Hand-over note after the visit to a diamond tool plant

They need an enclosed robot cell that stacks cold-pressed segments and graphite punches into clamping frames for their hot press. Today it is done by hand, in dust. Other toolmakers want the same, so plan on ten cells a year, built to order. This is a premium machine: uptime comes before price.

**The work**
- Segments are 38 x 12 x 12 mm, punches 38 x 12 x 17, separator strips 90 x 10 x 12. None weighs over 40 g.
- A frame takes two lanes of seven segments, each between two punches, and four strips between the lanes. Neighbours must lie tight together.
- The press takes frames of 252 x 170 x 70 mm. Two stand in the cell, handled 0.8 to 1.25 m above the floor.
- One loading of parts must fill at least one frame, in five minutes.
- Operators also want a hand-worked place inside to square one segment with its punches.
- The robot must carry 3 kg, gripper included, centred up to 75 mm beyond a flange to ISO 9409-1-31.5-4-M5. Heavier grippers will follow.

**The place**
- Bay 1.6 x 1.4 m, doorway 2.0 m high, goods lift 750 kg.
- Access from front and back. Open doors may reach 0.8 m into the aisle.
- 230 V single phase on a 10 A circuit, at most 1500 W for the robot. Air at 6 bar.
- Graphite dust conducts and diamond dust abrades; both get everywhere.

**Safety and service**
- No door opens while the robot can move (ISO 14119), yet all can be released without power.
- The plant's fitters want to change motors and gearboxes themselves, with hand tools.

We have a general machine and fabrication shop. Foundries, forges, moulders, printing bureaus, gear cutters, coaters, sheet metal firms and electronics assemblers supply us.

# The design

**What has to hold still, and what has to reach**

A frame takes 14 segments, 28 punches and 4 strips: 46 picks in 300 s, or 6.5 s each. The parts are light. The difficulty is that a half-built stack of loose 12 mm pieces has nothing to hold it together.

I consider flat fixtures with a four-axis arm. It is the simpler robot, but every piece then needs a clamp or it drifts when the next one touches it. I tilt the fixtures 45° instead, and turn them 20° in their own plane, so that weight pulls each part toward one low corner. The gripper must then approach along a slope, which takes six axes.

Pressed against the lower wall, a part feels 0.24 of its weight along that wall. Friction acts on 0.71 of the weight at the floor and 0.66 at the wall, so it slides by itself only below a coefficient of 0.24 / 1.37 = 0.18. Graphite may manage that; pressed segments may not. The arm has to place them close, and this needs a trial. Gaps that remain are closed by the frame's M10 screws, when the operator clamps the stack.

The frames stand in front of the arm and the magazines at its sides. For the left frame, the wrist centre over the middle of a full stack is 606 mm from the shoulder axis. Parts go up to 50 mm from there, and lifting one over the frame's rim takes 40 mm more, so 700 mm covers every spot. Two links of 360 mm give 720 mm.

**Buying or building the arm**

A bought arm would be quicker to introduce. Its joints are usually the maker's business, though, and this customer wants to change motors and gearboxes himself. I build the arm round catalogue strain wave reducers and frameless motor kits. The price is our own development and patterns for ten arms a year.

I estimate the moving links at 3, 6, 2 and 1 kg, from upper arm to wrist. With the arm stretched out level:

- J2 needs 9.81 x (3 x 0.18 + 6 x 0.45 + 2 x 0.64 + 1 x 0.75 + 3 x 0.875) = 77 N m. A 1.25 N m motor through 100 to 1 at 65% gives 81.
- J3 needs 9.81 x (6 x 0.09 + 2 x 0.28 + 1 x 0.39 + 3 x 0.515) = 30 N m and has 32.5.
- J5 needs 9.81 x (3 x 0.155 + 1 x 0.03) = 4.9 N m; its reducer is rated 5.4. J4 sees the same load with the wrist bent, and has 16.
- J1 stands upright and J6 carries a centred load, so both mainly accelerate. They have 81 and 3.2 N m.

J2, J3 and J5 have little continuous torque left for acceleration at full load, so a 3 kg gripper must run slower. Each motor has a spring-applied brake. At J2 it holds 1.5 x 100 = 150 N m, about twice the load.

J1 to J4 are hollow. The harness runs through a fixed tube of 16.6 mm bore in each, away from dust and the spinning shaft. At J5 an in-line motor, 57 mm long, would stand far out of the fork. I set it 80 mm back and drive the reducer by a toothed belt.

The six links are sand cast in A356 round a core, with walls of about 5 mm, and machined at the joints. Milling from solid cannot make these closed shells in one piece, and die casting tools never pay at ten a year. Covers and cable holders are printed in PA12, because moulds for sixteen different shapes would not pay at this number. Motor housings and end plates are turned, so that most seats and pilots share a chucking.

Lip seals close the gaps at J1 to J4, and O-rings the round covers. A slit insert seals the two lines that leave the elbow for the outside hose.

Between J5's reducer and the wrist only 1 mm is free, too little for a lip seal, so a greased felt ring closes J5. J6's reducer is bought with a lip seal round its output. J5's ring has 270 mm² of face. At an estimated 0.05 N/mm² and a friction coefficient of 0.3 it drags 270 x 0.05 x 0.3 x 0.0215 = 0.09 N m, which the joint's reserve of 5.4 - 4.9 = 0.5 N m can spare.

J1 turns ±165°. Beyond that, a 16 mm S355 pin with a polyurethane buffer meets a rib on the base. Peak torque puts 157 / 0.088 = 1780 N on it, 50 mm below its root, or about 220 MPa. In a crash the pin bends and is replaced, not the casting.

**Magazines, frames and gripper**

Each magazine is a milled aluminium tray with three lanes, 0.5 mm wider than their load. Two trays hold 52 segments, 30 punches and 32 strips. The clamping frames are milled from C45 bar and nickel plated, and seat one way round over a pin. Each tray or station stands on a 60 mm column, with two dowels at each joint down to the table, so that it can return to its taught place.

Two 8 mm suction cups of 1.7 N each lift 0.4 N at most. They sit on a bar of 34 x 10 mm, narrower than a segment, so it can follow the part down a lane.

The hand station has a lever whose eccentric tail pushes a ram 5.5 mm. A 48 mm shoe squares the 46 mm row of punch, segment and punch against a padded jaw.

**Base and guard**

The base is welded from 100 x 100 and 100 x 80 tube with 4 mm walls. A bolted profile base would save the welding, but adds joints under the arm. The table is 20 mm steel plate, about 250 kg. Its weight alone resists tipping with 250 x 9.81 x 0.425 = 1.0 kN m, against about 440 N m from the arm: 157 N m of peak torque at the shoulder, and some 250 N of thrust 1.13 m above the floor. A 30 mm plate would add 125 kg and overload the lift. Two cross members run beside the arm's foot.

The guard is 40 mm slotted aluminium profile with 6 mm polycarbonate panes. One door across the front would sweep about 1.3 m of aisle. Two leaves a side, each 653 mm wide, reach 665 mm from the guard's face. Their handles are screwed from outside to the profiles where the leaves meet. On the panes they would stand out 17 mm less, but a hard pull would go through 8 mm of gasket grip and could tear the guard open with the arm running.

Each leaf has a guard lock. The motors brake the arm first, and 0.5 s later two contactors cut the drives. Only when both have been open for 1 s can the solenoids draw the bolts. A hexagon key through the head rail releases a lock without power.

The controls sit under the table behind four folded steel panels, which tilt out and lift off. Their wires have the slack to stand a panel beside the cabinet. The air units hang outside on the back right leg, where bowls and filter can be reached.

The cabinet takes in no air, because a filter fan would draw the finest graphite over live terminals. I estimate its heat at 200 W: a tenth of the robot's 1500 W, and 50 W from the 24 V side. The panels, 1.6 m² at about 5.5 W/m²K, shed 9 W/K and alone would leave it 22 K warmer than the room. A closed-circuit heat exchanger in the back panel adds 8 W/K, which makes it 200 / 17 = 12 K. This is to be measured at full load on the first cell.

**Assembly and service**

The frame is welded first. The threads for table and cabinet floor are then cut through those plates' own holes, so weld distortion does no harm. Cabinet, panels and table follow, then fixtures, arm and guard.

The arm goes together from the base outward, each drive but J5's from its output side. Four long bolts part a hollow motor from its reducer. Every motor takes its brake with it, and J2, J3 or J5 would drop on the fitter's hands, so each cell comes with a prop, a loose hardwood block of 100 x 100 x 185 mm that isn't drawn. The gripper comes off, the upper arm leans 35° forward, and forearm and wrist point straight down. That puts the tool flange 330 + 360 x cos 35° - 440 = 185 mm above the table, where it stands on the block. The flange's dowel juts 6 mm from its face and goes into a hole in the block's top, 8 mm wide and 10 mm deep. With J2 loosened the block carries 9.81 x (3/2 + 9) = 103 N; J3 and J5 have their links hanging plumb. If a motor is dead, one fitter carries the arm there while another holds the brake button. The J2 and J3 motors, 89 and 73 mm across, come out through cap openings of 96 and 92 mm, once the harness is unplugged and drawn back. J5's lies under a side cover. J1 means lifting the arm off the table. J4, J6 and the reducers mean unscrewing what they drive, and some of those screws lie behind a neighbouring drive.

**Check against the brief**

- Bay and doorway: met. It measures about 1450 x 1282 x 1770 mm over stop button, handles and air lines, for a bay of 1600 x 1400 and a doorway 2000 high.
- Mass: met for the cell alone, with little to spare. The pieces add up to about 685 kg, above the first estimate of 600 kg; weigh the first cell. The lift's 750 kg leave 65 for a truck and its driver, so doors and fixtures should go up separately.
- Doors: met front and back, 665 of 800 mm.
- Handling height: met. The frames' corners lie between 900 and 1123 mm, within 800 to 1250.
- One frame per loading: met, 30 punches for 28. The second frame waits for a refill.
- Five minutes a frame, and a tight stack: to be tested.
- 3 kg at 75 mm: not shown yet. At the torques above J2, J3 and J5 hold it with about a tenth or less in hand, on estimated masses. The links' true masses must go into those sums before release; a joint that falls short needs a stronger drive or lighter links. Full-load cycles are to be tested, with J5's seal fitted.
- Heavier grippers: not beyond 3 kg at 75 mm without larger drives; the buyer must say what is planned.
- Flange: met, with four M5 on 31.5 mm, a 20 mm centring bore and a 5 mm pin.
- Supply: 1500 W met. With about 140 W for the 24 V supply that is 7.1 A at a power factor of 1; the true current is to be tested. Below a factor of 0.71 it would pass 10 A, and the controller would need power factor correction. Air is regulated from 6 bar.
- Dust: the arm is sealed as described; the cabinet has lip seals round its panels and a closed-circuit heat exchanger. Both are to be tested.
- Door locking and release: provided; the stopping time is to be tested. Teaching with a door open needs the pendant's enabling switch and runs at 250 mm/s.
- Hand station: met, a 48 mm shoe for the 46 mm row.
- Service by the plant: laid out for hand tools, to be tried on the first arm. J5's reducer is changed as a set with its pressed shaft and bonded bearings.
- Uptime: open. The life of reducers, bearings and belt has to be worked out from the real cycle.
- Price: not costed.

Two weak spots remain. The arm can reach the panes, so the controller must keep it inside safely monitored zones. And the base casting has thick places in its wall; I want the first one cut open and checked for shrinkage.

design.py (build123d, millimetres) builds the pieces and their assembly, and ends with product, the parts list, where each made piece names the folder of its shop programs. Its other words: bodies: what moves as one, the first standing still; joins: how the copies of a body hold; joints: a tree, each at 0 in the pose drawn; stops: copies that meet at the end of a range; couples: gears, screws, belts and cables; followers: pushed along until they touch; springs: their two ends; cables: drawn only; order: each copy with the way it comes from, and how far; show: about six seconds of the product at work; yearly: how many are made in a year; spec: the ratings, loads, sizes and flows of such a product; drives: what moves each axis; tools: tool points with their payload; tolerances: datums, sizes and fits that matter, by piece. Part 1 of 6:

FILE: design.py
"""Stacking cell: a six-axis arm between two magazines and two clamping frames, in a guard on a welded base."""

import functools
import math
from bisect import bisect
from collections import defaultdict, namedtuple
from contextlib import contextmanager
from itertools import accumulate
from types import SimpleNamespace as Sizes

from build123d import *


# ---------------------------------------------------------------- standards

PITCH = {2.5: 0.45, 3: 0.5, 4: 0.7, 5: 0.8, 6: 1, 8: 1.25, 10: 1.5, 12: 1.75, 20: 2.5}  # ISO 261 coarse
CLEAR = {2.5: 2.9, 3: 3.4, 4: 4.5, 5: 5.5, 6: 6.6, 8: 9, 10: 11, 12: 13.5}  # ISO 273 medium
HEAD = {2.5: 4.5, 3: 5.5, 4: 7, 5: 8.5, 6: 10, 8: 13, 10: 16, 12: 18}  # ISO 4762
KEY = {2.5: 2, 3: 2.5, 4: 3, 5: 4, 6: 5, 8: 6, 10: 8, 12: 10}
SUNK = 2  # countersink over clearance hole, for ISO 10642
LEAD_IN = 0.4  # chamfer of turned edges
BOND = 0.05  # play of a bonded seat
TIGHT = {8: 0.005, 25: 0.01}  # interference under a motor bearing's inner ring, k5
SLIP = 0.03  # play of a bearing ring that is bonded, and of what slides onto a shaft
DOWEL_GRIP = 0.02  # a pressed dowel's hole is reamed so much under size
DOWEL_SLOT = 2  # a dowel's slot is so much longer than wide
SQUEEZE = 0.3  # how far rubber stands into what it seals or grips
CORD, GROOVE_W, GROOVE_DEEP, GROOVE_OUT = 2, 3, 1.5, 3.5  # O-rings, squeezed by a quarter; the groove's middle from the opening's edge
CLINCH = {4: (5.4, 7.9), 5: (6.4, 8.7)}  # hole and body of a self-clinching nut
STUD_D, STUD_L, TAG_T = 4, 8, 0.8  # self-clinching earth studs and their ring terminals
GLAND_D, GLAND_PITCH = 20, 1.5  # EN 60423

UP, DOWN = (Align.CENTER, Align.CENTER, Align.MIN), (Align.CENTER, Align.CENTER, Align.MAX)
TURN = {"+Z": Rot(0, 0, 0), "-Z": Rot(180, 0, 0), "+Y": Rot(-90, 0, 0), "-Y": Rot(90, 0, 0), "+X": Rot(0, 90, 0), "-X": Rot(0, -90, 0)}
SIDES = (-1, 1)

# Like holes. Each place has z out of the face; kind is drill, tap, ream, sunk or slot (along x); head is a counterbore's (diameter, depth); fine is a fine pitch.
Holes = namedtuple("Holes", "places d depth kind head fine", defaults=("drill", None, None))
# A turned piece: the z where it starts, then its outside and its bore as steps of (diameter, z where the step ends).
Turned = namedtuple("Turned", "start outside bore", defaults=((),))


def at(way, *points):
    return [Pos(*p) * TURN[way] for p in points]


def circle(way, centre, pcd, count, start=0):
    return [Pos(*centre) * TURN[way] * Rot(0, 0, start + 360 * k / count) * Pos(pcd / 2, 0) for k in range(count)]


def pitch(holes):
    return holes.fine or PITCH[holes.d]


def raised(places, by):
    return [p * Pos(0, 0, by) for p in places]


def corners(x, y, z=0):
    return [(i * x, j * y, z) for i in SIDES for j in SIDES]


def dowel_seats(places, d, depth):
    """For two dowels in another piece: a reamed hole, and a slot that points at it and leaves their distance free."""
    hole, slot = places
    along = Plane(slot.position, x_dir=slot.position - hole.position, z_dir=slot.z_axis.direction)
    return [Holes([hole], d, depth, "ream"), Holes([along.location], d + SLIP, depth, "slot")]


# ---------------------------------------------------------------- base frame

CELL_L, CELL_W, TABLE_Z, TOP_Z = 1400, 1120, 800, 1770
LEG, RAIL_H, TUBE_WALL, TUBE_R = 100, 80, 4, 8
TABLE_T, TABLE_OVER, TABLE_R = 20, 5, 12
LEG_Z, LOW_RAIL_Z = 72, 205
FRAME_TOP = TABLE_Z - TABLE_T
LEG_X, LEG_Y = (CELL_L - LEG) / 2, (CELL_W - LEG) / 2
LONG_RAIL, SHORT_RAIL = CELL_L - 2 * LEG, CELL_W - 2 * LEG
CROSS_X = 160  # cross members under the arm
CAP_GAP = 1  # a cap is tacked against two walls; the weld gap at the other two takes up the scatter of the tube's bore
CAP, CAP_T = LEG - 2 * TUBE_WALL - CAP_GAP, 15  # tapped caps in the legs' tops
FOOT_PLATE_W, FOOT_PLATE_L, FOOT_PLATE_T, FOOT_PLATE_OUT, FOOT_PLATE_R = 112, 180, 20, 6, 5
FOOT_D, FOOT_H, FOOT_PAD, FOOT_STUD, FOOT_TOP, FOOT_IN = 110, 32, 14, 20, 160, 85
FLOOR_Z, FLOOR_T, FLOOR_L, FLOOR_W, FLOOR_LIP = LOW_RAIL_Z + RAIL_H, 2, 1198, 1010, 25  # cabinet floor, with a bead of sealant all round
FLOOR_SCREWS = [(x, s * 490) for x in (-500, 0, 500) for s in SIDES]

PANEL_T, PANEL_GAP, PANEL_RETURN, PANEL_BACK, BEND_R, PLATE_R = 2, 5, 22, 3, 2, 4
PANEL_H = FRAME_TOP - RAIL_H - FLOOR_Z - 2 * PANEL_GAP
PANEL_Z = FLOOR_Z + PANEL_GAP
PANEL_END_GAP, PANEL_TILT = 3, 5  # unlocked, a panel is tilted out so far and lifted off its pins
LONG_PANEL, SHORT_PANEL = LONG_RAIL - 2 * PANEL_END_GAP, SHORT_RAIL - 2 * PANEL_END_GAP
PIN_IN, PIN_BACK, PIN_H, PIN_COLLAR, PIN_HOLE = 120, 14, 15, 10, 7  # pins that the panels stand on
SEAL_BACK, SEAL_FOOT, SEAL_LIP = 8, 4, 1.5  # lip seal round each panel
LOCK_IN, LOCK_Z, LOCK_REACH, LOCK_FLATS, LOCK_SQUARE, TONGUE_T = 47, 630, 54, 20.1, 7, 4
LUG_W, LUG_H, LUG_T = 40, 25, 4  # lugs behind which the locks' tongues turn
BUTTON_HOLE, KEY_NOTCH_W, KEY_NOTCH_TO, BUTTON_TRAVEL = 22.5, 3.2, 13, 4  # IEC 60947-5-1, 22 mm
BUTTON_Z, BUTTON_PITCH, BUTTONS_X = 626, 37, -222
STATION_X, STATION_Z, STATION_L, STATION_H = -425, 633, 128, 34
SIDE_STOP = (-48, 626)  # emergency stop on the left panel: along the panel, height
SWITCH_PLATE, SWITCH_PLATE_W, SWITCH_PLATE_H, SWITCH_KNOB = (-361, 501), 120, 178, (20, -32)
CARRIER_BACK, CARRIER_H, CARRIER_T, ISOLATOR_W, ISOLATOR_DEEP, ISOLATOR_SCREWS = 80, 80, 4, 48, 54, 60  # the isolator stays on the frame
EXCHANGER_AT, EXCHANGER_W, EXCHANGER_H, EXCHANGER_R, EXCHANGER_DEEP, EXCHANGER_EDGE = (-380, 490), 170, 270, 3, 60, 20  # heat exchanger in the back panel: place, opening, depth to either side, flange

# ---------------------------------------------------------------- guard

BAR, SLOT, SLOT_LIP, SLOT_ROOM, SLOT_DEPTH, SLOT_FLOOR, BAR_CORE, BAR_R, BAR_VOID = 40, 8.2, 3, 20, 10, 15, 6.8, 3, 5  # 40 series, slot 8
GUARD_H, GUARD_MID = TOP_Z - TABLE_Z, (TOP_Z + TABLE_Z) / 2
POST_X, POST_Y, FRONT_Y = (CELL_L - BAR) / 2, CELL_W / 2 - BAR, (CELL_W - BAR) / 2
LONG_BAR, SIDE_BAR = CELL_L - 2 * BAR, CELL_W - 4 * BAR
DOOR_GAP, HINGE_GAP, MEET_GAP = 3, 5, 2
DOOR_H, DOOR_W = GUARD_H - 2 * BAR - 2 * DOOR_GAP, LONG_BAR / 2 - HINGE_GAP - MEET_GAP
DOOR_BAR, DOOR_X = DOOR_W - 2 * BAR, MEET_GAP + DOOR_W / 2
DOOR_OPENS = 200  # until the stile meets the post
PANE_T, PANE_IN = 6, 8
SIDE_OPENING, DOOR_OPENING = GUARD_H - 4 * BAR, DOOR_H - 2 * BAR
HINGE_L, HINGE_D, HINGE_PIN, HINGE_OUT, LEAF_T, LEAF_W, HINGE_SCREWS = 42, 14, 8, 8, 4, 30, 28
HANDLE_SPAN, HANDLE_OUT, HANDLE_D = 120, 48, 15
SENSOR_X, SENSOR_W, SENSOR_T, SENSOR_SCREWS = 113, 40, 16, 24
BOLT_D, BOLT_IN, BOLT_TRAVEL = 8, 8, 9  # the guard lock's bolt, and how far it stands in the door's actuator
UNLOCK_D, UNLOCK_L, UNLOCK_KEY, UNLOCK_WAY = 6, 10, 3, 8  # its auxiliary release (ISO 14119), which a hexagon key reaches through the head rail
DOOR_STOP_X, DOOR_STOP_W, DOOR_STOP_T, DOOR_STOP_LAP, DOOR_PAD_T = 60, 30, 6, 15, 2  # on sills and head rails
BLOCK_L, BLOCK_W, BLOCK_H, BLOCK_SCREW = 36, 22, 22, 8
ROOF_BLOCKS_X, ROOF_BLOCKS_Y, ROOF_GAP = (-600, 0, 600), (-415, 415), 2
SILL_SCREWS_X = (-560, 0, 560)

# ---------------------------------------------------------------- arm: axes

ARM_Y, J2_Z, UPPER_ARM, FOREARM, FLANGE_Z = 168, 330, 360, 360, 80
POSE = (12, 41, 95, 29, 82, 10)  # J1 to J6, from the arm upright and facing the front
LIMITS = ((-165, 165), (-110, 110), (-30, 150), (-160, 160), (-120, 120), (-360, 360))

# Reducers, with z = 0 under the flange; inside the castings
GEAR_25 = Sizes(od=115, ft=9, pcd=102, n=12, bolt=4, body=90, depth=27.5, nose=90, outz=21, outd=76, opcd=57, on=12, om=4, shaft=35, bore=29, ind=42, stub=6, ipcd=35.5, im=3, rear=80)
GEAR_20 = Sizes(od=95, ft=8, pcd=84, n=12, bolt=3, body=74, depth=25.5, nose=74, outz=19, outd=62, opcd=46, on=8, om=4, shaft=26, bore=21, ind=34, stub=6, ipcd=27.5, im=3, rear=66.5)
GEAR_14 = Sizes(od=62, ft=5, pcd=55, n=6, bolt=3, body=46, depth=3.5, nose=46, outz=14, outd=34, opcd=26, on=6, om=3, shaft=16, bore=5, ind=20, stub=1.5, ipcd=11, im=2.5, rear=40)
GEAR_11 = Sizes(od=64, ft=5, pcd=57, n=6, bolt=2.5, body=50, depth=14, nose=38, outz=9, outd=34, opcd=28, on=4, om=3, shaft=13, bore=8, ind=0, stub=0, ipcd=0, im=0, rear=0)
PILOT, LINK_GAP = 2, 1.5  # depth of the recess that centres a link on its reducer; gap between two links


def drive(**sizes):
    """Adds the stations along a drive's axis to its sizes. z runs toward the output."""
    d = Sizes(**sizes)
    d.stack_back = d.stack_front - d.stack
    d.plate_back = d.back - d.plate
    d.bearing_back = d.plate_back + 1.5
    d.brake_back = d.plate_back - d.brake
    d.cover_back = d.brake_back - COVER_H
    d.hub_front = d.plate_back - 2
    d.shaft_end = d.cover_back + COVER_FLOOR + 1
    return d


# Drives: frameless motor, bearing, brake and encoder behind each reducer
COVER_H, COVER_FLOOR, COVER_PILOT_D, COVER_PILOT = 16, 2, 6, 1.5
BRAKE_PILOT, HUB_T, HUB_OUT = 1.5, 4, 4.5  # the end plate's spigot in the brake; wall of the hubs, and how far the brake's stands out of it
READER_SEAT, READER_T, SCALE_GAP, SCALE_T = 0.8, 7, 0.5, 1  # the encoder's reader lies in a recess of the brake, and its scale turns behind it
SOCKET_T, SOCKET_IN, SOCKET_OUT, SOCKET_PITCH, POWER_COLUMNS, SIGNAL_COLUMNS = 7, 6, 19, 3, 4, 3  # latching connectors with two rows at 3 mm pitch
LARGE = drive(name="Large", gear=GEAR_25, od=89, stator=70, stack=18, coil=5, gap_d=51, air=0.6, rotor=40, rim=2, slots=18, poles=20, front=-27.5, stack_front=-43.5, back=-69.5,
              plate=6.5, brake=14, pcd=GEAR_25.rear, m=3, bolt=55, earth=22, journal=25, bearing=(25, 37, 7), lead=30, lead_d=4.5, flat=11.7, reader=54, wire=1.3)
MEDIUM = drive(name="Medium", gear=GEAR_20, od=73, stator=60, stack=10, coil=4.5, gap_d=43, air=0.6, rotor=33, rim=1.8, slots=18, poles=20, front=-25.5, stack_front=-41.5, back=-59,
               plate=6.5, brake=14, pcd=GEAR_20.rear, m=3, bolt=45, earth=22, journal=25, bearing=(25, 37, 7), lead=26.5, lead_d=4.5, flat=11.7, reader=48, wire=1.1)
SMALL = drive(name="Small", gear=None, od=49.5, stator=40, stack=8, coil=3.6, gap_d=25.5, air=0.4, rotor=17, rim=1.5, slots=12, poles=14, front=0, stack_front=-11, back=-24.5,
              plate=5.5, brake=11, pcd=45, m=2.5, earth=30, journal=8, bearing=(8, 16, 5), neck=10, lead=16.5, lead_d=3.4, flat=3.5, reader=28, wire=0.9)
SHAFT_BORE, TUBE_OD, TUBE_ID = 21, 19, 16.6  # the hollow shafts of J1 to J4 and the tube in each, which a drive's plug passes at 14.8 over its corners
GUIDE_D = TUBE_OD + 1.4  # the bore in which a tube ends: it runs clear, and stops the tube before the cables can push it onto the shaft
MAIN_BUNDLE, ELBOW_BUNDLE, WRIST_BUNDLE, BUNDLE_OUT = 15.4, 12, 8, 17  # the harness's diameter as it thins, and its middle behind a cover
TIE_W, TIE_T, SADDLE_T, SADDLE_L, SADDLE_R = 3.6, 1.2, 3, 10, 22  # cable ties, and the saddles that they hold the harness on
SHELF_OUT, SHELF_W, SHELF_Y, SHELF_PITCH = 24, 40, -21.5, 18  # the J4 sockets, on the J3 drive's cover
MOTOR_SPIGOT, MOTOR_PCD, MOTOR_STUB = 24, 43.5, 18.5  # face of the small motor
BELT_TEETH, BELT_PITCH, BELT_W, PULLEY_TEETH, PULLEY_FD = 110, 2, 6, 30, 22  # GT2
BELT_SPAN = (BELT_TEETH - PULLEY_TEETH) * BELT_PITCH / 2

# ---------------------------------------------------------------- arm: links

WALL, CAST_STOCK, COVER_WALL, BLEND = 5, 4, 2.5, 10
ARM_FOOT, ARM_TOE, ARM_FOOT_T, ARM_FOOT_R, ARM_BOLTS = 190, 17, 14, 20, 78  # the toe runs on under the stop rib
BASE_R, NECK_R, J1_SEAT = 82, 72, 210
BOX_X, BOX_W, BOX_H, WINDOW_W, WINDOW_H, WINDOW_R, WINDOW_Z = -122, 104, 150, 64, 84, 8, 80  # connector box
J1_FACE = J1_SEAT + GEAR_25.outz - PILOT - J2_Z  # the shoulder's underside, from J2
ARM_FACE = 76  # the upper arm's inner face, from the arm's middle plane
J2_SEAT, J3_SEAT = ARM_FACE + PILOT - GEAR_25.outz, ARM_FACE + PILOT - GEAR_20.outz
HUB_WALL = 8  # under the screws on a reducer's output
SHOULDER_BACK, SHOULDER_OPEN, SHOULDER_CAP_R, SHOULDER_CAP_H, SHOULDER_CAP_PCD = -82, 96, 64.5, 24, 115
LID_D, LID_Z, LID_OPEN, LID_PCD = 100, 58, 71, 89  # lid over the J1 screws
ARM_OUT, J2_COVER_R, J3_COVER_R, ARM_COVER_H, ARM_COVER_RIM, ARM_COVER_SCREW = 142, 56, 46, 8, 15, 6
ELBOW_R, ELBOW_BACK, ELBOW_OPEN, ELBOW_CAP_H, ELBOW_CAP_PCD = 62, -68, 92, 38, 110
J4_SEAT = 182
PAD_X, PAD_W, PAD_FROM, PAD_TO = -61, 34, 28, 165
FOREARM_ROOT = J4_SEAT + GEAR_20.outz - PILOT - FOREARM  # from the wrist centre
FORK_IN, FORK_OUT, CROTCH_Z, CROTCH_SLOPE, CROTCH_OPEN, SIDE_COVER_Z, MOTOR_OPEN = 36.5, 42, -40, 30, 62, -130, 54
BAND_D, BAND_W = 107, 10
# J1's hard stop, at 167 degrees either way: a buffered steel pin hangs from an ear of the shoulder and meets a rib on the base.
# It stays elastic at the drive's peak torque (220 MPa). In a crash at full speed it bends at 240 N m, before ear or rib yield,
# takes 70 J in 17 degrees of bend, and is then replaced
J1_PIN_D, J1_PIN_R, J1_PIN_IN, J1_PIN_OUT, BUFFER_D, BUFFER_L = 16, 88, 40, 60, 22, 20
EAR_W, EAR_OUT, EAR_FLOOR, RIB_W, RIB_OUT, RIB_H, RIB_DRAFT = 40, 106, 6, 16, 91, 190, 1
MARK_D, MARK_DEEP = 3, 3  # a notch on each side of a joint; the two are in line at its zero, where the encoder is set
J1_MARK = Rot(0, 0, 150) * Pos(NECK_R, 0)
WRIST_SIDE, WRIST_R, WRIST_BEARING = 35, 33, (25, 37, 7)
INPUT_BEARING, END_PLAY, BRIDGE_D, BRIDGE_T, BRIDGE_LIP, BELT_WAY = (4, 9, 4), 0.1, 31, 2.5, 2, 22  # the J5 reducer's input runs in two bearings
TOOL_FLANGE_T = 8
J6_SEAT = FLANGE_Z - TOOL_FLANGE_T - GEAR_11.outz
TRUNNION_D, TRUNNION_PCD, TRUNNION_T = 38, 48, 4

# Outer bodies as rows: along, across from and to, high from and to, fullness
SHOULDER_ROWS = [(-87, -65, 65, -65, 65, 2), (-55, -70, 71, -70, 70, 2.05), (-10, -75, 78, -75, 75, 2.2), (25, -77, 80, -77, 77, 2.2), (60, -75, 77, -74.5, 74.5, 2.05), (80, -74, 74, -74, 74, 2)]
UPPER_ARM_ROWS = [(-77, 80, 138, -77, 77, 5), (20, 80, 139, -76, 76, 5), (90, 81, 140, -70, 70, 5), (180, 82, 139, -61, 61, 5), (270, 81, 138, -60, 60, 5), (340, 80, 137, -63, 63, 5), (423, 80, 137, -63, 63, 5)]
ELBOW_ROWS = [(0, -58, 58, -55, 55, 3), (60, -59, 59, -57, 57, 3), (120, -57, 57, -56, 56, 2.7), (170, -56, 56, -55.5, 55.5, 2.2), (203, -55, 55, -55, 55, 2)]
FOREARM_ROWS = [(-166, -55.5, 55.5, -55.5, 55.5, 2), (-145, -56.5, 56.5, -55.5, 55.5, 2.05), (-112, -62, 62, -49, 49, 2.8), (-75, -66, 66, -43, 43, 3.8), (-35, -66.5, 66.5, -40, 40, 4.5), (39, -66.5, 66.5, -39, 39, 4.5)]
WRIST_ROWS = [(-33, -32, 32, -33, 33, 3.5), (14, -32, 32, -33, 33, 3.2), (42, -32.5, 32.5, -33, 33, 2.3), (67, -33, 33, -33, 33, 2)]
ALONG_Z = Plane((0, 0, 0), x_dir=(0, 0, 1), z_dir=(-1, 0, 0))
ALONG_Y = Plane((0, 0, 0), x_dir=(0, 1, 0), z_dir=(1, 0, 0))

TOOL_PCD, TOOL_CENTRE, TOOL_PIN, TOOL_D = 31.5, 20, 5, 40  # ISO 9409-1-31.5-4-M5
GRIPPER_D, GRIPPER_T, BAR_L, BAR_W, GRIPPER_H, CUP_PITCH, CUP_H, DUCT_Z = 48, 8, 34, 10, 56, 18, 21, 17  # bar and stems reach down a lane of the frame
HOSE_D, GUIDE_Z, GUIDE_H, GUIDE_TILT, GLAND_Z, CLAMP_R, CLAMP_ANGLE = 18, 98, 46, 25, 45, 76, 143
HOSE_BORE, HOSE_WAYS = 14, {"air": 2.5, "sensor": -2.5}  # the two lines in the hose, from its middle

# ---------------------------------------------------------------- fixtures

FRAME_X, FRAME_Y, TRAY_X, TRAY_Y, FIXTURE_Z = 192, -224, 424, 111, 962
FIXTURE_TURN, FIXTURE_TILT, FIXTURE_SPIN = -30, 45, -20
PEDESTAL_D, PEDESTAL_T, PEDESTAL_PCD, COLUMN_D, COLUMN_SCREWS = 145, 30, 115, 60, 30
COLUMN_DOWELS, COLUMN_DOWEL_D, COLUMN_DOWEL_IN, COLUMN_DOWEL_OUT = 40, 6, 12, 8  # two at each end of a column
MOULD_L, MOULD_W, MOULD_H, CAVITY_L, CAVITY_W, CAVITY_R = 252, 170, 70, 184, 122, 10.5
STATION_T, NEST_T, NEST_R, STOP_W, STOP_H, STOP_L, LONG_STOP_L, STATION_EDGE = 15, 20, 5, 12, 35, 160, 250, 4
GRIP_L, GRIP_H, GRIP_Z, GRIP_DEEP = 56, 14, 36, 10
TRAY_L, TRAY_W, TRAY_T, TRAY_FLOOR, TRAY_R, LANE_R = 260, 232, 25, 13, 3, 4.5
SEGMENT_L, SEGMENT_W, STACK_H, BLOCK_T, STACKED_ROWS, STARTED_ROWS = 38, 12, 48, 40, 7, 5
SEPARATOR_L, SEPARATOR_T, SEPARATOR_H = 90, 10, 12  # strips of 19 g, which the cups lay on one another between a frame's two lanes
LANE_PLAY, LANE_LOADS = 0.5, ((-24, SEPARATOR_L), (70, 2 * SEGMENT_L), (125, SEGMENT_L))  # a lane's lower wall and its load: one strip, two segments, one punch
LANES = [(wall - load - LANE_PLAY, wall) for wall, load in LANE_LOADS]
LANE_FROM, LANE_TO, SEPARATOR_ROWS, SEGMENT_ROWS, PUNCH_ROWS = -111, 92, 16, 13, 15
UNIT_AT, UNIT_TURN, STAND_H, UNIT_HEAD_L, UNIT_HEAD_W, UNIT_HEAD_T, UNIT_HEAD_R = (535, -248), -62, 140, 170, 104, 15, 8
LEVER_L, LEVER_H, LEVER_T, LEVER_DROOP, PIVOT_X, PIVOT_H, PIVOT_D = 200, 20, 8, 6, -12, 31, 8
TEACH_AT, TEACH_L, TEACH_W, TEACH_H = (-505, 440), 34, 30, 26
TEACH_DOWEL_Y = 11

# ---------------------------------------------------------------- cabinet

CONTROLLER_AT, CONTROLLER_L, CONTROLLER_W, CONTROLLER_H, CONTROLLER_EAR = (230, -160), 320, 300, 130, 20
BACKPLATE_Y, BACKPLATE_X, BACKPLATE_L, BACKPLATE_H, BACKPLATE_FOOT = 250, -170, 700, 330, 50
DIN_Z, DIN_L, DIN_X = 200, 520, -60  # EN 60715, 35 x 7.5
DEVICES = {  # place, width, height, depth
    "Terminal block": (-285, 32, 60, 45), "Breaker": (-240, 36, 85, 70), "Mains filter": (-185, 50, 90, 60), "Power supply": (-125, 40, 90, 100),
    "Safety relay": (-80, 22.5, 100, 115), "Contactor": (-30, 45, 78, 85), "Earth block": (65, 28, 60, 45), "Unlock relay": (150, 22.5, 100, 115),
}
AIR_UNITS = {  # outside the cabinet, on the rear of the back right leg: height over the ground, and screws
    "Filter regulator": (330, [(s * 28, -12) for s in SIDES]),
    "Vacuum ejector": (520, [(0, s * 45) for s in SIDES]),
    "Vacuum filter": (660, [(s * 24, 0) for s in SIDES]),
}
AIR_PORT, AIR_PORT_Z, VACUUM_FILTER_L = 15, 42, 80  # the ports' height on regulator and ejector, and their distance from the leg
PLATE_STUD, FLOOR_STUD, TABLE_EARTH, LEG_EARTH_Z = (-320, 70), (-220, 60), (-420, 380), 400  # earth points
MAINS_INLET, AIR_INLET, TRUNK_AT, SENSOR_DUCT = (-555, 370), (520, 380), (0, 400), (570, 430)
MAINS_STUB_Z, AIR_WAYS, LOCK_WAYS = 90, [(0, 3.4), (-3, -1.7), (3, -1.7)], [(-3, 0, 4), (3, 0, 4)]  # where the cord is cut off; ways in the air lines' gland and the locks' grommets
SERVICE_SOCKETS, SOCKET_D = {"pendant": (460, -400), "network": (530, -400)}, 22  # under the floor, reached from the front


# ================================================================ features that many pieces share


def outline(points, plane=Plane.XY):
    """A closed sketch through corners (u, v), or (u, v, radius) where they are rounded."""
    with BuildSketch(plane) as sketch:
        Polygon(*[p[:2] for p in points], align=None)
        for u, v, radius in [p for p in points if len(p) > 2]:
            fillet(sketch.vertices().sort_by_distance((u, v, 0))[0], radius)
    return sketch.sketch


def spun(points, axis=Axis.Z):
    """The solid of an outline of (radius, along) about the z or y axis."""
    with BuildPart() as solid:
        revolve(outline(points, Plane.XZ if axis == Axis.Z else Plane.XY), axis)
    return solid.part


def stepped(start, steps, sign):
    """Corners (radius, z) along stepped diameters, with a lead-in on each free edge; sign is 1 outside and -1 in a bore."""
    points = []
    for k, (d, end) in enumerate(steps):
        for z, way, other in ((steps[k - 1][1] if k else start, 1, k - 1), (end, -1, k + 1)):
            step = sign * (d - steps[other][0]) / 2 if 0 <= other < len(steps) else 1
            edge = min(LEAD_IN, step / 2)
            points += [(d / 2 - sign * edge, z), (d / 2, z + way * edge)][::way] if step > 0.2 else [(d / 2, z + way * LEAD_IN * (step > 0))]
    return points


def turn(piece):
    """Revolves a turned piece."""
    outside = stepped(piece.start, piece.outside, 1)
    bore = stepped(piece.start, piece.bore, -1) if piece.bore else [(0, piece.start), (0, piece.outside[-1][1])]
    revolve(outline(outside + bore[::-1], Plane.XZ), Axis.Z)


def drill(*patterns):
    """Cuts holes. A thread stands at its major diameter, over a core hole that goes three pitches deeper."""
    for holes in patterns:
        if holes.kind == "slot":
            with BuildSketch(*map(Plane, holes.places)) as plan:
                SlotCenterToCenter(DOWEL_SLOT, holes.d)
            extrude(plan.sketch, -holes.depth, mode=Mode.SUBTRACT)
            continue
        with Locations(*holes.places):
            Cylinder(holes.d / 2, holes.depth, align=DOWN, mode=Mode.SUBTRACT)
            if holes.kind == "tap":
                Cylinder((holes.d - pitch(holes)) / 2, holes.depth + 3 * pitch(holes), align=DOWN, mode=Mode.SUBTRACT)
            if holes.kind == "sunk":
                Cone(holes.d / 2, SUNK * holes.d / 2, (SUNK - 1) * holes.d / 2, align=DOWN, mode=Mode.SUBTRACT)
            if holes.head:
                Cylinder(holes.head[0] / 2, holes.head[1], align=DOWN, mode=Mode.SUBTRACT)


def sink(*patterns):
    """The plain holes and threads of a bought part."""
    drill(*[h._replace(kind="drill") for h in patterns])


def rod(d, z0, z1, mode=Mode.ADD, place=Location()):
    """A cylinder along the z of a place."""
    with Locations(place * Pos(0, 0, min(z0, z1))):
        Cylinder(d / 2, abs(z1 - z0), align=UP, mode=mode)


def bore(d, z0, z1, place=Location()):
    rod(d, z0, z1, Mode.SUBTRACT, place)


def seat_bore(d, floor, mouth, place):
    """A bore that takes a fit, with a lead-in at its mouth."""
    bore(d, floor, mouth, place)
    with Locations(place * Pos(0, 0, mouth) * TURN["+Z" if mouth > floor else "-Z"]):
        Cone(d / 2, d / 2 + LEAD_IN, LEAD_IN, align=DOWN, mode=Mode.SUBTRACT)


def ring_groove(opening, z=0):
    """The groove for the O-ring round an opening, in a cover's face that looks down."""
    with BuildSketch(Plane.XY.offset(z)) as plan:
        Circle(opening / 2 + GROOVE_OUT + GROOVE_W / 2)
        Circle(opening / 2 + GROOVE_OUT - GROOVE_W / 2, mode=Mode.SUBTRACT)
    extrude(plan.sketch, GROOVE_DEEP, mode=Mode.SUBTRACT)


def pierce(rounds, thickness):
    """Holes (x, y, diameter) through a plate that lies on z = 0."""
    for x, y, d in rounds:
        bore(d, 0, thickness, Pos(x, y))


def block(x, y, z, mode=Mode.ADD):
    """A box between two values of each coordinate."""
    with Locations((sum(x) / 2, sum(y) / 2, sum(z) / 2)):
        Box(abs(x[1] - x[0]), abs(y[1] - y[0]), abs(z[1] - z[0]), mode=mode)


def slab(length, width, radius, z0, z1, centre=(0, 0), mode=Mode.ADD):
    """A plate with round corners."""
    with BuildSketch(Plane.XY.offset(z0)) as plan:
        with Locations(centre):
            RectangleRounded(length, width, radius)
    extrude(plan.sketch, z1 - z0, mode=mode)


def hexagon(flats, z0, z1, mode=Mode.ADD):
    with BuildSketch(Plane.XY.offset(z0)) as plan:
        RegularPolygon(flats / 2, 6, major_radius=False)
    extrude(plan.sketch, z1 - z0, mode=mode)


FAR = (-500, 500)
SIDEWAYS = TURN["+Y"]  # its z is the piece's y


def section(x, y0, y1, z0, z1, n, slope):
    """A link's outline across x. n: 2 an ellipse, 6 nearly square. Both halves lean in from the parting at z = 0 by slope."""
    y, half, edges = (y0 + y1) / 2, (y1 - y0) / 2, []
    for high in (z1, z0):
        lean = min(slope * abs(high), 0.6 * half)
        turns = [k * math.pi / 400 for k in range(401)]
        rise = [abs(math.sin(t)) ** (2 / n) if 0 < k < 400 else 0 for k, t in enumerate(turns)]
        fine = [Vector(x, y + (half - lean * r) * math.copysign(abs(math.cos(t)) ** (2 / n), math.cos(t)), high * r) for t, r in zip(turns, rise)]
        run = [0, *accumulate((b - a).length for a, b in zip(fine, fine[1:]))]
        spots = [(bisect(run, s := run[-1] * k / 12) - 1, s) for k in range(1, 12)]
        points = [fine[0], *(fine[i] + (fine[i + 1] - fine[i]) * ((s - run[i]) / (run[i + 1] - run[i])) for i, s in spots), fine[-1]]
        ways = [Vector(0, -lean, way * high).normalized() * (run[-1] / 12) for way in (1, -1)]
        edges.append(Edge.make_spline(points, ways, parameters=list(range(13)), scale=False))
    return Wire(edges)


def barrel_end(row, depth):
    """Rows that close an end as a disc about y, with the section's own round edges."""
    x, y0, y1, z0, z1, n = row
    y, rows = (y0 + y1) / 2, []
    for f in (0.12, 0.2, 0.3, 0.4, 0.5, 0.6, 0.7, 0.8, 0.87, 0.93, 0.97, 0.99, 1):
        half = (y1 - y) * (1 - (1 - f * f) ** (n / 2)) ** (1 / n)
        rows.append((x + depth * (1 - math.sqrt(1 - f * f)), y - half, y + half, z0 * f, z1 * f, n))
    return rows


def even(rows):
    """Rows at even steps, on curves that pass through the given ones and never overshoot them."""
    steps = [math.hypot(b[0] - a[0], max(abs(v - u) for u, v in zip(a[1:5], b[1:5]))) for a, b in zip(rows, rows[1:])]
    rates = [[(v - u) / h for u, v in zip(a, b)] for a, b, h in zip(rows, rows[1:], steps)]
    slopes = [rates[0], *([2 * p * q / (p + q) if p * q > 0 else 0 for p, q in zip(a, b)] for a, b in zip(rates, rates[1:])), rates[-1]]
    out, count = [], min(max(round(sum(steps) / 12), 16), 40)
    for i in range(count):
        s, k = i * sum(steps) / (count - 1), 0
        while k < len(steps) - 1 and s > steps[k]:
            s, k = s - steps[k], k + 1
        t, h = s / steps[k], steps[k]
        out.append([(1 + 2 * t) * (1 - t) ** 2 * a + t * (1 - t) ** 2 * h * p + t * t * (3 - 2 * t) * b + t * t * (t - 1) * h * q for a, b, p, q in zip(rows[k], rows[k + 1], slopes[k], slopes[k + 1])])
    return out


def lofted(rows, plane, wall=0, start=0, end=0, draft=1.5):
    """A smooth body through rows, or with a wall the room inside it. start, end: the radius of a round end; 0 leaves it square."""
    rows = [(x, y0 + wall, y1 - wall, z0 + wall, z1 - wall, n) for x, y0, y1, z0, z1, n in rows]
    if start:
        rows = barrel_end((rows[0][0] + wall, *rows[0][1:]), start - wall) + rows[1:]
    if end:
        rows = rows[:-1] + barrel_end((rows[-1][0] - wall, *rows[-1][1:]), wall - end)[::-1]
    return Solid.make_loft([plane * section(*row, math.tan(math.radians(draft))) for row in even(rows)])


# ================================================================ base frame

RAIL_PIN = LEG / 2 - PANEL_BACK - PIN_BACK


def rail_holes(length):
    """Threads for the panel's pins, which also vent the tube; +y is the cell's outside."""
    return [Holes(at("+Z", *[(s * (length / 2 - PIN_IN), RAIL_PIN, RAIL_H / 2) for s in SIDES]), 4, TUBE_WALL + 2, "tap")]


LONG_RAIL_HOLES, SHORT_RAIL_HOLES = rail_holes(LONG_RAIL), rail_holes(SHORT_RAIL)
LEG_HOLES = [Holes(at("+X", (LEG / 2, 0, LEG_EARTH_Z)), STUD_D, TUBE_WALL + 2, "tap")]  # vents the tube for welding; one takes the earth screw
ON_SERVICE_LEG = Pos(0, -LEG / 2, -LEG_Z) * TURN["-Y"]  # its rear face: x across, y up from the ground
SERVICE_LEG_HOLES = [*LEG_HOLES, Holes([ON_SERVICE_LEG * Pos(x, height + y) for height, spots in AIR_UNITS.values() for x, y in spots], 5, TUBE_WALL + 2, "tap")]
# The threads for table and floor are cut in the welded frame, with each plate's own holes as the jig.
CAP_HOLES = [Holes(at("+Z", (0, 0, CAP_T)), 12, CAP_T + 3.5, "tap")]
FLOOR_THREADS = Holes(at("+Z", *[(x, y - LEG_Y, RAIL_H / 2) for x, y in FLOOR_SCREWS if y > 0]), 4, TUBE_WALL + 2, "tap")
CAP_MIDDLE = (CAP_GAP / 2, CAP_GAP / 2)  # from the leg's axis, on which the thread lies
FOOT_PLATE_MIDDLE = (0, LEG / 2 + FOOT_PLATE_OUT - FOOT_PLATE_L / 2)
LUG_OUTLINE = [(-LUG_W / 2, 0), (-LUG_W / 2, -LUG_H, 5), (LUG_W / 2, -LUG_H, 5), (LUG_W / 2, 0)]
FOOT_PLATE_HOLES = [Holes(at("+Z", (0, -FOOT_IN, FOOT_PLATE_T)), FOOT_STUD, FOOT_PLATE_T + 5, "tap")]


def tube(height, length, plane):
    """Rectangular tube, as wide as a leg."""
    with BuildSketch(plane) as cut:
        RectangleRounded(LEG, height, TUBE_R)
        RectangleRounded(LEG - 2 * TUBE_WALL, height - 2 * TUBE_WALL, TUBE_R - TUBE_WALL, mode=Mode.SUBTRACT)
    extrude(cut.sketch, length)


def frame_leg(holes):
    with BuildPart() as leg:
        tube(LEG, FRAME_TOP - LEG_Z, Plane.XY)
        drill(*holes)
    return leg.part


def make_leg():
    return frame_leg(LEG_HOLES)


def make_service_leg():
    """The back right leg, which carries the air units."""
    return frame_leg(SERVICE_LEG_HOLES)


def make_long_rail():
    with BuildPart() as rail:
        tube(RAIL_H, LONG_RAIL, Plane.YZ.offset(-LONG_RAIL / 2))
        drill(*LONG_RAIL_HOLES, FLOOR_THREADS)
    return rail.part


def make_short_rail():
    with BuildPart() as rail:
        tube(RAIL_H, SHORT_RAIL, Plane.YZ.offset(-SHORT_RAIL / 2))
        drill(*SHORT_RAIL_HOLES)
    return rail.part


def make_leg_cap():
    with BuildPart() as cap:
        slab(CAP, CAP, TUBE_R - TUBE_WALL, 0, CAP_T, CAP_MIDDLE)
        drill(*CAP_HOLES)
    return cap.part


def make_foot_plate():
    with BuildPart() as plate:
        slab(FOOT_PLATE_W, FOOT_PLATE_L, FOOT_PLATE_R, 0, FOOT_PLATE_T, FOOT_PLATE_MIDDLE)
        drill(*FOOT_PLATE_HOLES)
    return plate.part


def make_lock_lug():
    with BuildPart() as lug:
        extrude(outline(LUG_OUTLINE), LUG_T, (0, 0, 1))
    return lug.part


def make_levelling_foot():
    with BuildPart() as foot:
        revolve(outline([(0, FOOT_PAD), (FOOT_D / 2, FOOT_PAD), (FOOT_D / 2, FOOT_H - 6, 4), (16, FOOT_H), (0, FOOT_H)], Plane.XZ), Axis.Z)
        hexagon(24, FOOT_H, FOOT_H + 12)
        rod(FOOT_STUD, FOOT_H, FOOT_TOP)
    return foot.part


def make_foot_pad():
    with BuildPart() as pad:
        revolve(outline([(0, 0), (FOOT_D / 2 - 2, 0, 3), (FOOT_D / 2 - 2, FOOT_PAD), (0, FOOT_PAD)], Plane.XZ), Axis.Z)
    return pad.part


# ---------------------------------------------------------------- table

ARM = Pos(0, ARM_Y, TABLE_Z) * Rot(0, 0, -90)
UNIT = Pos(*UNIT_AT, TABLE_Z) * Rot(0, 0, UNIT_TURN)
FRAME_SPOTS, TRAY_SPOTS = [(s * FRAME_X, FRAME_Y) for s in SIDES], [(s * TRAY_X, TRAY_Y) for s in SIDES]
PEDESTALS = [Pos(x, y, TABLE_Z) * Rot(0, 0, FIXTURE_TURN) for x, y in FRAME_SPOTS + TRAY_SPOTS]
PEDESTAL_BOLTS = circle("+Z", (0, 0, 0), PEDESTAL_PCD, 4, 45)
PEDESTAL_DOWELS = circle("+Z", (0, 0, 0), PEDESTAL_PCD, 2)
TABLE_DOWELS = [p * q for p in PEDESTALS for q in PEDESTAL_DOWELS]
TEACH_DOWEL = Pos(*TEACH_AT, TABLE_Z) * Pos(0, TEACH_DOWEL_Y)
ARM_SCREWS, ARM_DOWELS = at("+Z", *corners(ARM_BOLTS, ARM_BOLTS)), at("+Z", *[(ARM_BOLTS, s * (ARM_BOLTS - 22), 0) for s in SIDES])
TABLE_SCREWS = at("+Z", *corners(LEG_X, LEG_Y, TABLE_Z))
SILL_SCREWS = at("+Z", *[(x, s * FRONT_Y, TABLE_Z) for x in SILL_SCREWS_X for s in SIDES])
TABLE_DUCTS = [(*TRUNK_AT, 50), *[(SENSOR_DUCT[0], s * SENSOR_DUCT[1], 25) for s in SIDES]]  # x, y, diameter


def on_table(places):
    return [Pos(0, 0, -FRAME_TOP) * p for p in places]


TABLE_HOLES = [
    Holes(on_table(TABLE_SCREWS), CLEAR[12], TABLE_T, "sunk"),  # the jig for the threads in the welded frame
    Holes(on_table([*SILL_SCREWS, *[p * q for p in PEDESTALS for q in PEDESTAL_BOLTS], *[UNIT * Pos(0, s * 28) for s in SIDES]]), 8, TABLE_T + 2.5, "tap"),
    Holes(on_table([ARM * p for p in ARM_SCREWS]), 10, TABLE_T + 3, "tap"),
    Holes(on_table([ARM * p for p in ARM_DOWELS] + TABLE_DOWELS), 8 - DOWEL_GRIP, TABLE_T, "ream"),
    Holes(on_table([TEACH_DOWEL]), 5 - DOWEL_GRIP, TABLE_T, "ream"),
    Holes(on_table([Pos(*TEACH_AT, TABLE_Z)]), CLEAR[6], TABLE_T),
    Holes(at("-Z", (*TABLE_EARTH, 0)), STUD_D, 8, "tap"),
]


def make_table():
    with BuildPart() as table:
        slab(CELL_L + 2 * TABLE_OVER, CELL_W + 2 * TABLE_OVER, TABLE_R, 0, TABLE_T)
        pierce(TABLE_DUCTS, TABLE_T)
        drill(*TABLE_HOLES)
    return table.part


# ---------------------------------------------------------------- panels: x along, y up from the lower edge, the face at z = 0


def on_panel(x, z):
    return (x, z - PANEL_Z)


def lock_spots(length):
    return [on_panel(s * (length / 2 - LOCK_IN), LOCK_Z) for s in SIDES]


def pin_spots(length):
    return [s * (length / 2 + PANEL_END_GAP - PIN_IN) for s in SIDES]


STATION_SPOTS = [on_panel(STATION_X + k * BUTTON_PITCH, STATION_Z) for k in (-1, 0, 1)]
BUTTON_SPOTS = [on_panel(BUTTONS_X + k * BUTTON_PITCH, BUTTON_Z) for k in (-1, 0, 1)]
SWITCH_SPOT = on_panel(SWITCH_PLATE[0] + SWITCH_KNOB[0], SWITCH_PLATE[1] + SWITCH_KNOB[1])
SWITCH_PLATE_SCREWS = [(x, y) for x, y, _ in corners(SWITCH_PLATE_W / 2 - 10, SWITCH_PLATE_H / 2 - 10)]
SWITCH_PLATE_SPOT = on_panel(*SWITCH_PLATE)
EXCHANGER_SPOT = on_panel(*EXCHANGER_AT)
EXCHANGER_SCREWS = [(i * (EXCHANGER_W + EXCHANGER_EDGE) / 2, j * (EXCHANGER_H + EXCHANGER_EDGE) / 2) for i in SIDES for j in (-1, 0, 1)]
EXCHANGER_NUTS = [(EXCHANGER_SPOT[0] + x, EXCHANGER_SPOT[1] + y) for x, y in EXCHANGER_SCREWS]
SWITCH_PLATE_NUTS = [(SWITCH_PLATE_SPOT[0] + x, SWITCH_PLATE_SPOT[1] + y) for x, y in SWITCH_PLATE_SCREWS]
PANELS = {  # length, holes for controls, openings for a heat exchanger, holes for clinch nuts
    "front": (LONG_PANEL, STATION_SPOTS + BUTTON_SPOTS, [], []),
    "back": (LONG_PANEL, [], [EXCHANGER_SPOT], EXCHANGER_NUTS),
    "left": (SHORT_PANEL, [on_panel(*SIDE_STOP), SWITCH_SPOT], [], SWITCH_PLATE_NUTS),
    "right": (SHORT_PANEL, [], [], []),
}


def channel(width, leg, t):
    """Section of a sheet with both edges folded toward -v: its outer face runs from u = 0 to width."""
    return [(0, -leg), (0, 0, BEND_R + t), (width, 0, BEND_R + t), (width, -leg), (width - t, -leg), (width - t, -t, BEND_R), (t, -t, BEND_R), (t, -leg)]


def control_holes(spots, z):
    """Holes with the notch that keeps a 22 mm control from turning, in a sheet whose back is at z."""
    with BuildSketch(Plane.XY.offset(z)) as plan, Locations(*spots):
        Circle(BUTTON_HOLE / 2)
        Rectangle(KEY_NOTCH_W, KEY_NOTCH_TO, align=(Align.CENTER, Align.MIN))
    extrude(plan.sketch, PANEL_T, mode=Mode.SUBTRACT)


def flatted(d, flats, z):
    """The section of a quarter-turn lock, and of its hole."""
    with BuildSketch(Plane.XY.offset(z)) as plan:
        Circle(d / 2)
        Rectangle(flats, flats, mode=Mode.INTERSECT)
    return plan.sketch


def panel(length, controls, openings, nuts):
    with BuildPart() as sheet:
        extrude(outline(channel(PANEL_H, PANEL_RETURN, PANEL_T), Plane.YZ), length / 2, both=True)
        for spot in lock_spots(length):
            extrude(Pos(*spot) * flatted(BUTTON_HOLE, LOCK_FLATS, -PANEL_T), PANEL_T, mode=Mode.SUBTRACT)
        if controls:
            control_holes(controls, -PANEL_T)
        drill(Holes(at("-Y", *[(x, 0, -PIN_BACK) for x in pin_spots(length)]), PIN_HOLE, PANEL_T), Holes(at("-Y", (0, 0, -PIN_BACK)), STUD_D, PANEL_T))
        for spot in nuts:
            bore(CLINCH[4][0], -PANEL_T, 0, Pos(*spot))
        for spot in openings:
            slab(EXCHANGER_W, EXCHANGER_H, EXCHANGER_R, -PANEL_T, 0, spot, Mode.SUBTRACT)
    return sheet.part


def make_front_panel():
    return panel(*PANELS["front"])


def make_back_panel():
    return panel(*PANELS["back"])


def make_left_panel():
    return panel(*PANELS["left"])


def make_right_panel():
    return panel(*PANELS["right"])


def make_panel_seal(length):
    """Stuck on a panel's returns and behind its ends. Its lip wipes rails and legs, and keeps the unlocked panel upright."""
    x, front = length / 2, SEAL_FOOT - SEAL_BACK
    lip_x, lip_y = x + PANEL_END_GAP + SQUEEZE, PANEL_GAP + SQUEEZE
    with BuildPart() as seal:
        block((-x - 1, x + 1), (-SEAL_LIP, PANEL_H + SEAL_LIP), (-SEAL_BACK, front))
        block((-lip_x, lip_x), (-lip_y, PANEL_H + lip_y), (-SEAL_BACK + 1, -SEAL_BACK + 1 + SEAL_LIP))
        block((-x, x), (0, PANEL_H), FAR, Mode.SUBTRACT)
        for s in SIDES:
            block((s * (x - 10), s * (x + 1)), (PANEL_T, PANEL_H - PANEL_T), (-SEAL_BACK, front))
            block((s * (x - 10), s * (x + 1)), (PANEL_T + BEND_R, PANEL_H - PANEL_T - BEND_R), (front, -PANEL_T))
    return seal.part


SWITCH_PLATE_ROUNDS = [(*p, CLEAR[4]) for p in SWITCH_PLATE_SCREWS]
CONTROL_PLATE_SPOTS = [(k * BUTTON_PITCH, 0) for k in (-1, 0, 1)]


def make_switch_plate():
    with BuildPart() as plate:
        slab(SWITCH_PLATE_W, SWITCH_PLATE_H, PLATE_R, 0, PANEL_T)
        pierce(SWITCH_PLATE_ROUNDS, PANEL_T)
        control_holes([SWITCH_KNOB], 0)
    return plate.part


def make_control_plate():
    with BuildPart() as plate:
        slab(STATION_L, STATION_H, PLATE_R, 0, PANEL_T)
        control_holes(CONTROL_PLATE_SPOTS, 0)
    return plate.part


# Welded to the leg behind the switch plate; its origin lies on the knob's axis.
CARRIER_ROOT = -SHORT_RAIL / 2 - SWITCH_SPOT[0]
CARRIER_OUTLINE = [(CARRIER_ROOT, -CARRIER_H / 2), (ISOLATOR_W / 2 + 5, -CARRIER_H / 2, 5), (ISOLATOR_W / 2 + 5, CARRIER_H / 2, 5), (CARRIER_ROOT, CARRIER_H / 2)]
CARRIER_HOLES = [Holes(at("+Z", *[(0, s * ISOLATOR_SCREWS / 2, CARRIER_T) for s in SIDES]), 4, CARRIER_T + 2, "tap")]


def make_switch_carrier():
    with BuildPart() as carrier:
        extrude(outline(CARRIER_OUTLINE), CARRIER_T, (0, 0, 1))
        drill(*CARRIER_HOLES)
    return carrier.part


def make_panel_pin():
    with BuildPart() as pin:
        hexagon(PIN_COLLAR, 0, PANEL_GAP)
        turn(Turned(-5, [(4, 0), (6, PANEL_GAP + PIN_H)]))
    return pin.part


# Panel devices: the collar seats on z = 0, the M22 barrel points to -z, and the nut's face is its own z = 0. Springs and detents are inside them.
BARREL_D, BARREL_L, COLLAR_D, COLLAR_H = 22, 16, 29.5, 10
HEAD_BACK, PLUNGER_BACK, PLUNGER_D, UNIT_PLAY = 6, -10, 10, 0.2
CONTACTS = {"Button contacts": (30, 40, 48), "Stop contacts": (30, 44, 48)}  # width, height, depth
ISOLATOR_TERMINALS = at("+X", *[(ISOLATOR_W / 2, s * ISOLATOR_W / 4, ISOLATOR_DEEP / 2) for s in SIDES])
COUPLING_DEEP, LOCK_L = 10, PANEL_RETURN + LUG_T
LOCK_THREAD = Holes(at("-Z", (0, 0, -LOCK_L - TONGUE_T + UNIT_PLAY)), 5, 10, "tap")

def make_button_collar():
    with BuildPart() as collar:
        turn(Turned(-BARREL_L, [(BARREL_D, 0), (COLLAR_D, COLLAR_H)]))
        block((-KEY_NOTCH_W / 2 + 0.1, KEY_NOTCH_W / 2 - 0.1), (0, KEY_NOTCH_TO - 0.3), (0.2 - PANEL_T, 0))  # key
        bore(BARREL_D + UNIT_PLAY, HEAD_BACK - BUTTON_TRAVEL, COLLAR_H)
        bore(PLUNGER_D + UNIT_PLAY, -BARREL_L, COLLAR_H)
        bore(PLUNGER_D + 3 + UNIT_PLAY, PLUNGER_BACK - BUTTON_TRAVEL, PLUNGER_BACK + 4)
    return collar.part


def plunger():
    """The stem of a head, with the rim that keeps it in its collar."""
    rod(PLUNGER_D, PLUNGER_BACK, HEAD_BACK)
    rod(PLUNGER_D + 3, PLUNGER_BACK, PLUNGER_BACK + 4)


def make_button_cap():
    top = COLLAR_H + BUTTON_TRAVEL
    with BuildPart() as cap:
        revolve(outline([(0, HEAD_BACK), (BARREL_D / 2, HEAD_BACK), (BARREL_D / 2, top, 3), (0, top)], Plane.XZ), Axis.Z)
        plunger()
    return cap.part


def make_mushroom(d, top):
    with BuildPart() as head:
        revolve(outline([(0, HEAD_BACK), (BARREL_D / 2, HEAD_BACK), (BARREL_D / 2, 16), (d / 2, 20), (d / 2 - 1, top, 5), (0, top)], Plane.XZ), Axis.Z)
        plunger()
    return head.part


def make_switch_knob():
    """Its square shaft ends in the isolator's coupling, which lets go of it only at OFF."""
    with BuildPart() as knob:
        rod(BARREL_D, HEAD_BACK - BUTTON_TRAVEL + UNIT_PLAY, COLLAR_H + 1)
        turn(Turned(COLLAR_H + 1, [(44, COLLAR_H + 7)]))
        slab(12, 50, 5, COLLAR_H + 7, COLLAR_H + 24)
        plunger()
        block((-3, 3), (-3, 3), (ISOLATOR_DEEP - CARRIER_BACK - COUPLING_DEEP, PLUNGER_BACK))
    return knob.part


def make_main_switch():
    with BuildPart() as switch:
        slab(ISOLATOR_W, ISOLATOR_W, 2, 0, ISOLATOR_DEEP)
        slab(ISOLATOR_W / 2, ISOLATOR_SCREWS + 12, 2, 0, 2)
        bore(12, ISOLATOR_DEEP - COUPLING_DEEP, ISOLATOR_DEEP)
        sink(Holes(raised(CARRIER_HOLES[0].places, 2 - CARRIER_T), CLEAR[4], 2), Holes(ISOLATOR_TERMINALS, 8, 3))
    return switch.part


def make_contacts(width, length, deep):
    """Fixing nut with the contact blocks behind it."""
    with BuildPart() as contacts:
        rod(COLLAR_D, -BARREL_L, 0)
        slab(width, length, 2, -deep, -BARREL_L)
        bore(BARREL_D, -BARREL_L, 0)
        sink(Holes(at("-Z", *corners(width / 4, length / 2 - 6, -deep)), 6, 3))  # terminal screws
    return contacts.part


def make_lock_barrel():
    with BuildPart() as lock:
        revolve(outline([(0, 0), (14, 0), (14, 4, 2), (0, 4)], Plane.XZ), Axis.Z)
        extrude(flatted(BARREL_D, LOCK_FLATS - 0.2, 0), UNIT_PLAY - LOCK_L)
        bore(14, -4, 4)
        bore(PLUNGER_D + UNIT_PLAY, -LOCK_L, 0)
    return lock.part


def make_lock_insert():
    half = LOCK_SQUARE / 2
    with BuildPart() as insert:
        rod(14 - UNIT_PLAY, -4, -2)
        rod(5, -2, 3)
        block((-0.8, 0.8), (-4.5, 4.5), (-2, 2))  # double bit
        rod(PLUNGER_D, -LOCK_L, -4)
        block((-half, half), (-half, half), (-LOCK_L - TONGUE_T + UNIT_PLAY, -LOCK_L))
        sink(LOCK_THREAD)
    return insert.part


def make_lock_tongue():
    half = LOCK_SQUARE / 2 + 0.05
    with BuildPart() as tongue:
        slab(19, LOCK_REACH + 10, 6, -LOCK_L - TONGUE_T, -LOCK_L, (0, LOCK_REACH / 2 - 5))
        block((-half, half), (-half, half), FAR, Mode.SUBTRACT)
    return tongue.part


def make_heat_exchanger():
    """A finned plate shuts the panel's opening, with a fan on either side: heat passes, air does not."""
    with BuildPart() as unit:
        slab(EXCHANGER_W + 2 * EXCHANGER_EDGE, EXCHANGER_H + 2 * EXCHANGER_EDGE, 5, 0, PANEL_T)
        slab(EXCHANGER_W - 1, EXCHANGER_H - 1, EXCHANGER_R, -EXCHANGER_DEEP, EXCHANGER_DEEP)
        with Locations((0, 0, -EXCHANGER_DEEP), (0, 0, EXCHANGER_DEEP)), GridLocations(0, 14, 1, 16):
            Box(100, 6, 28, mode=Mode.SUBTRACT)  # air slots
        sink(Holes(at("+Z", *[(*p, PANEL_T) for p in EXCHANGER_SCREWS]), CLEAR[4], PANEL_T))
    return unit.part


# ---------------------------------------------------------------- cabinet

CONTROLLER_SCREWS = corners(CONTROLLER_L / 2 + CONTROLLER_EAR / 2, CONTROLLER_W / 2 - 30)
BACKPLATE_SCREWS = [(x, BACKPLATE_FOOT - 20) for x in (-300, 0, 300)]
DIN_SCREWS = [(DIN_X + s * (DIN_L / 2 - 10), DIN_Z) for s in SIDES]
FLOOR_NUTS = [(CONTROLLER_AT[0] + x, CONTROLLER_AT[1] + y) for x, y, _ in CONTROLLER_SCREWS] + [(BACKPLATE_X + x, BACKPLATE_Y + y) for x, y in BACKPLATE_SCREWS]
FLOOR_ROUNDS = [*[(x, y, CLEAR[4]) for x, y in FLOOR_SCREWS], *[(x, y, CLINCH[5][0]) for x, y in FLOOR_NUTS], (*FLOOR_STUD, STUD_D), (*MAINS_INLET, 25), (*AIR_INLET, 25)]
FLOOR_ROUNDS += [(*spot, SOCKET_D + 0.3) for spot in SERVICE_SOCKETS.values()]
BACKPLATE_ROUNDS = [*[(x, z, CLINCH[5][0]) for x, z in DIN_SCREWS], (*PLATE_STUD, STUD_D)]


def make_cabinet_floor():
    with BuildPart() as floor:
        extrude(outline([(u - FLOOR_L / 2, -v, *r) for u, v, *r in channel(FLOOR_L, FLOOR_LIP, FLOOR_T)], Plane.XZ), FLOOR_W / 2, both=True)
        pierce(FLOOR_ROUNDS, FLOOR_T)
    return floor.part


def make_mounting_plate():
    t = FLOOR_T
    with BuildPart() as plate:
        extrude(outline([(0, BACKPLATE_H), (0, 0, BEND_R + t), (BACKPLATE_FOOT, 0), (BACKPLATE_FOOT, t), (t, t, BEND_R), (t, BACKPLATE_H)], Plane.YZ), BACKPLATE_L / 2, both=True)
        drill(Holes(at("+Z", *[(x, y, t) for x, y in BACKPLATE_SCREWS]), CLEAR[5], t), *[Holes(at("-Y", (x, 0, z)), d, t) for x, z, d in BACKPLATE_ROUNDS])
    return plate.part


CONTROLLER_PORTS = {name: 30 * (k - 4.5) for k, name in enumerate(("mains", "24 V", "brakes", "safety", "buttons", "valve", "signal", "power", "pendant", "network"))}


def make_controller():
    with BuildPart() as case:
        slab(CONTROLLER_L, CONTROLLER_W, 4, 0, CONTROLLER_H)
        slab(CONTROLLER_L + 2 * CONTROLLER_EAR, CONTROLLER_W, 4, 0, 2)
        drill(Holes(at("+Z", *[(x, y, 2) for x, y, _ in CONTROLLER_SCREWS]), CLEAR[5], 2))
        with Locations((0, -40, CONTROLLER_H)), GridLocations(22, 0, 12, 1):
            Box(6, 160, 6, mode=Mode.SUBTRACT)  # vents
        with Locations(*at("+Y", *[(x, CONTROLLER_W / 2, 80) for x in CONTROLLER_PORTS.values()])):
            Box(26, 20, 15, align=UP)  # sockets
    return case.part


def make_din_rail():
    half = [(12.5, 1), (12.5, 7.5), (17.5, 7.5), (17.5, 6.5), (13.5, 6.5), (13.5, 0)]
    with BuildPart() as rail:
        extrude(outline([*half, *[(-u, v) for u, v in half[::-1]]], Plane.YZ), DIN_L / 2, both=True)
        drill(Holes(at("+Z", *[(x - DIN_X, 0, 1) for x, _ in DIN_SCREWS]), CLEAR[5], 1))
    return rail.part


def make_rail_device(name):
    """A device for the 35 mm rail, which lies along x under it."""
    _, width, height, deep = DEVICES[name]
    with BuildPart() as device:
        block((-width / 2, width / 2), (-height / 2, height / 2), (4, deep * 0.7))
        block((-width / 2, width / 2), (-height / 4, height / 4), (4, deep))
        block(FAR, (-17.6, 17.6), (6.4, 7.5), Mode.SUBTRACT)
        block(FAR, (-17, 17), (0, 7), Mode.SUBTRACT)
        sink(Holes(at("+Z", *corners(width / 4, height * 3 / 8, deep * 0.7)), 6, 4))  # terminal screws
    return device.part


def air_screws(name):
    return at("+Z", *[(*spot, 2) for spot in AIR_UNITS[name][1]])


AIR_AXIS = Pos(0, 0, AIR_PORT_Z) * SIDEWAYS


def make_filter_regulator():
    with BuildPart() as unit:
        slab(72, 50, 4, 0, 2, (0, 5))
        block((-20, 20), (-5, 35), (2, 62))
        rod(36, -85, -5, place=AIR_AXIS)  # bowl
        rod(10, -97, -85, place=AIR_AXIS)  # drain
        rod(30, 35, 70, place=AIR_AXIS)  # knob
        rod(36, 62, 76, place=Pos(0, AIR_PORT))  # gauge
        sink(Holes(air_screws("Filter regulator"), CLEAR[5], 2))
    return unit.part
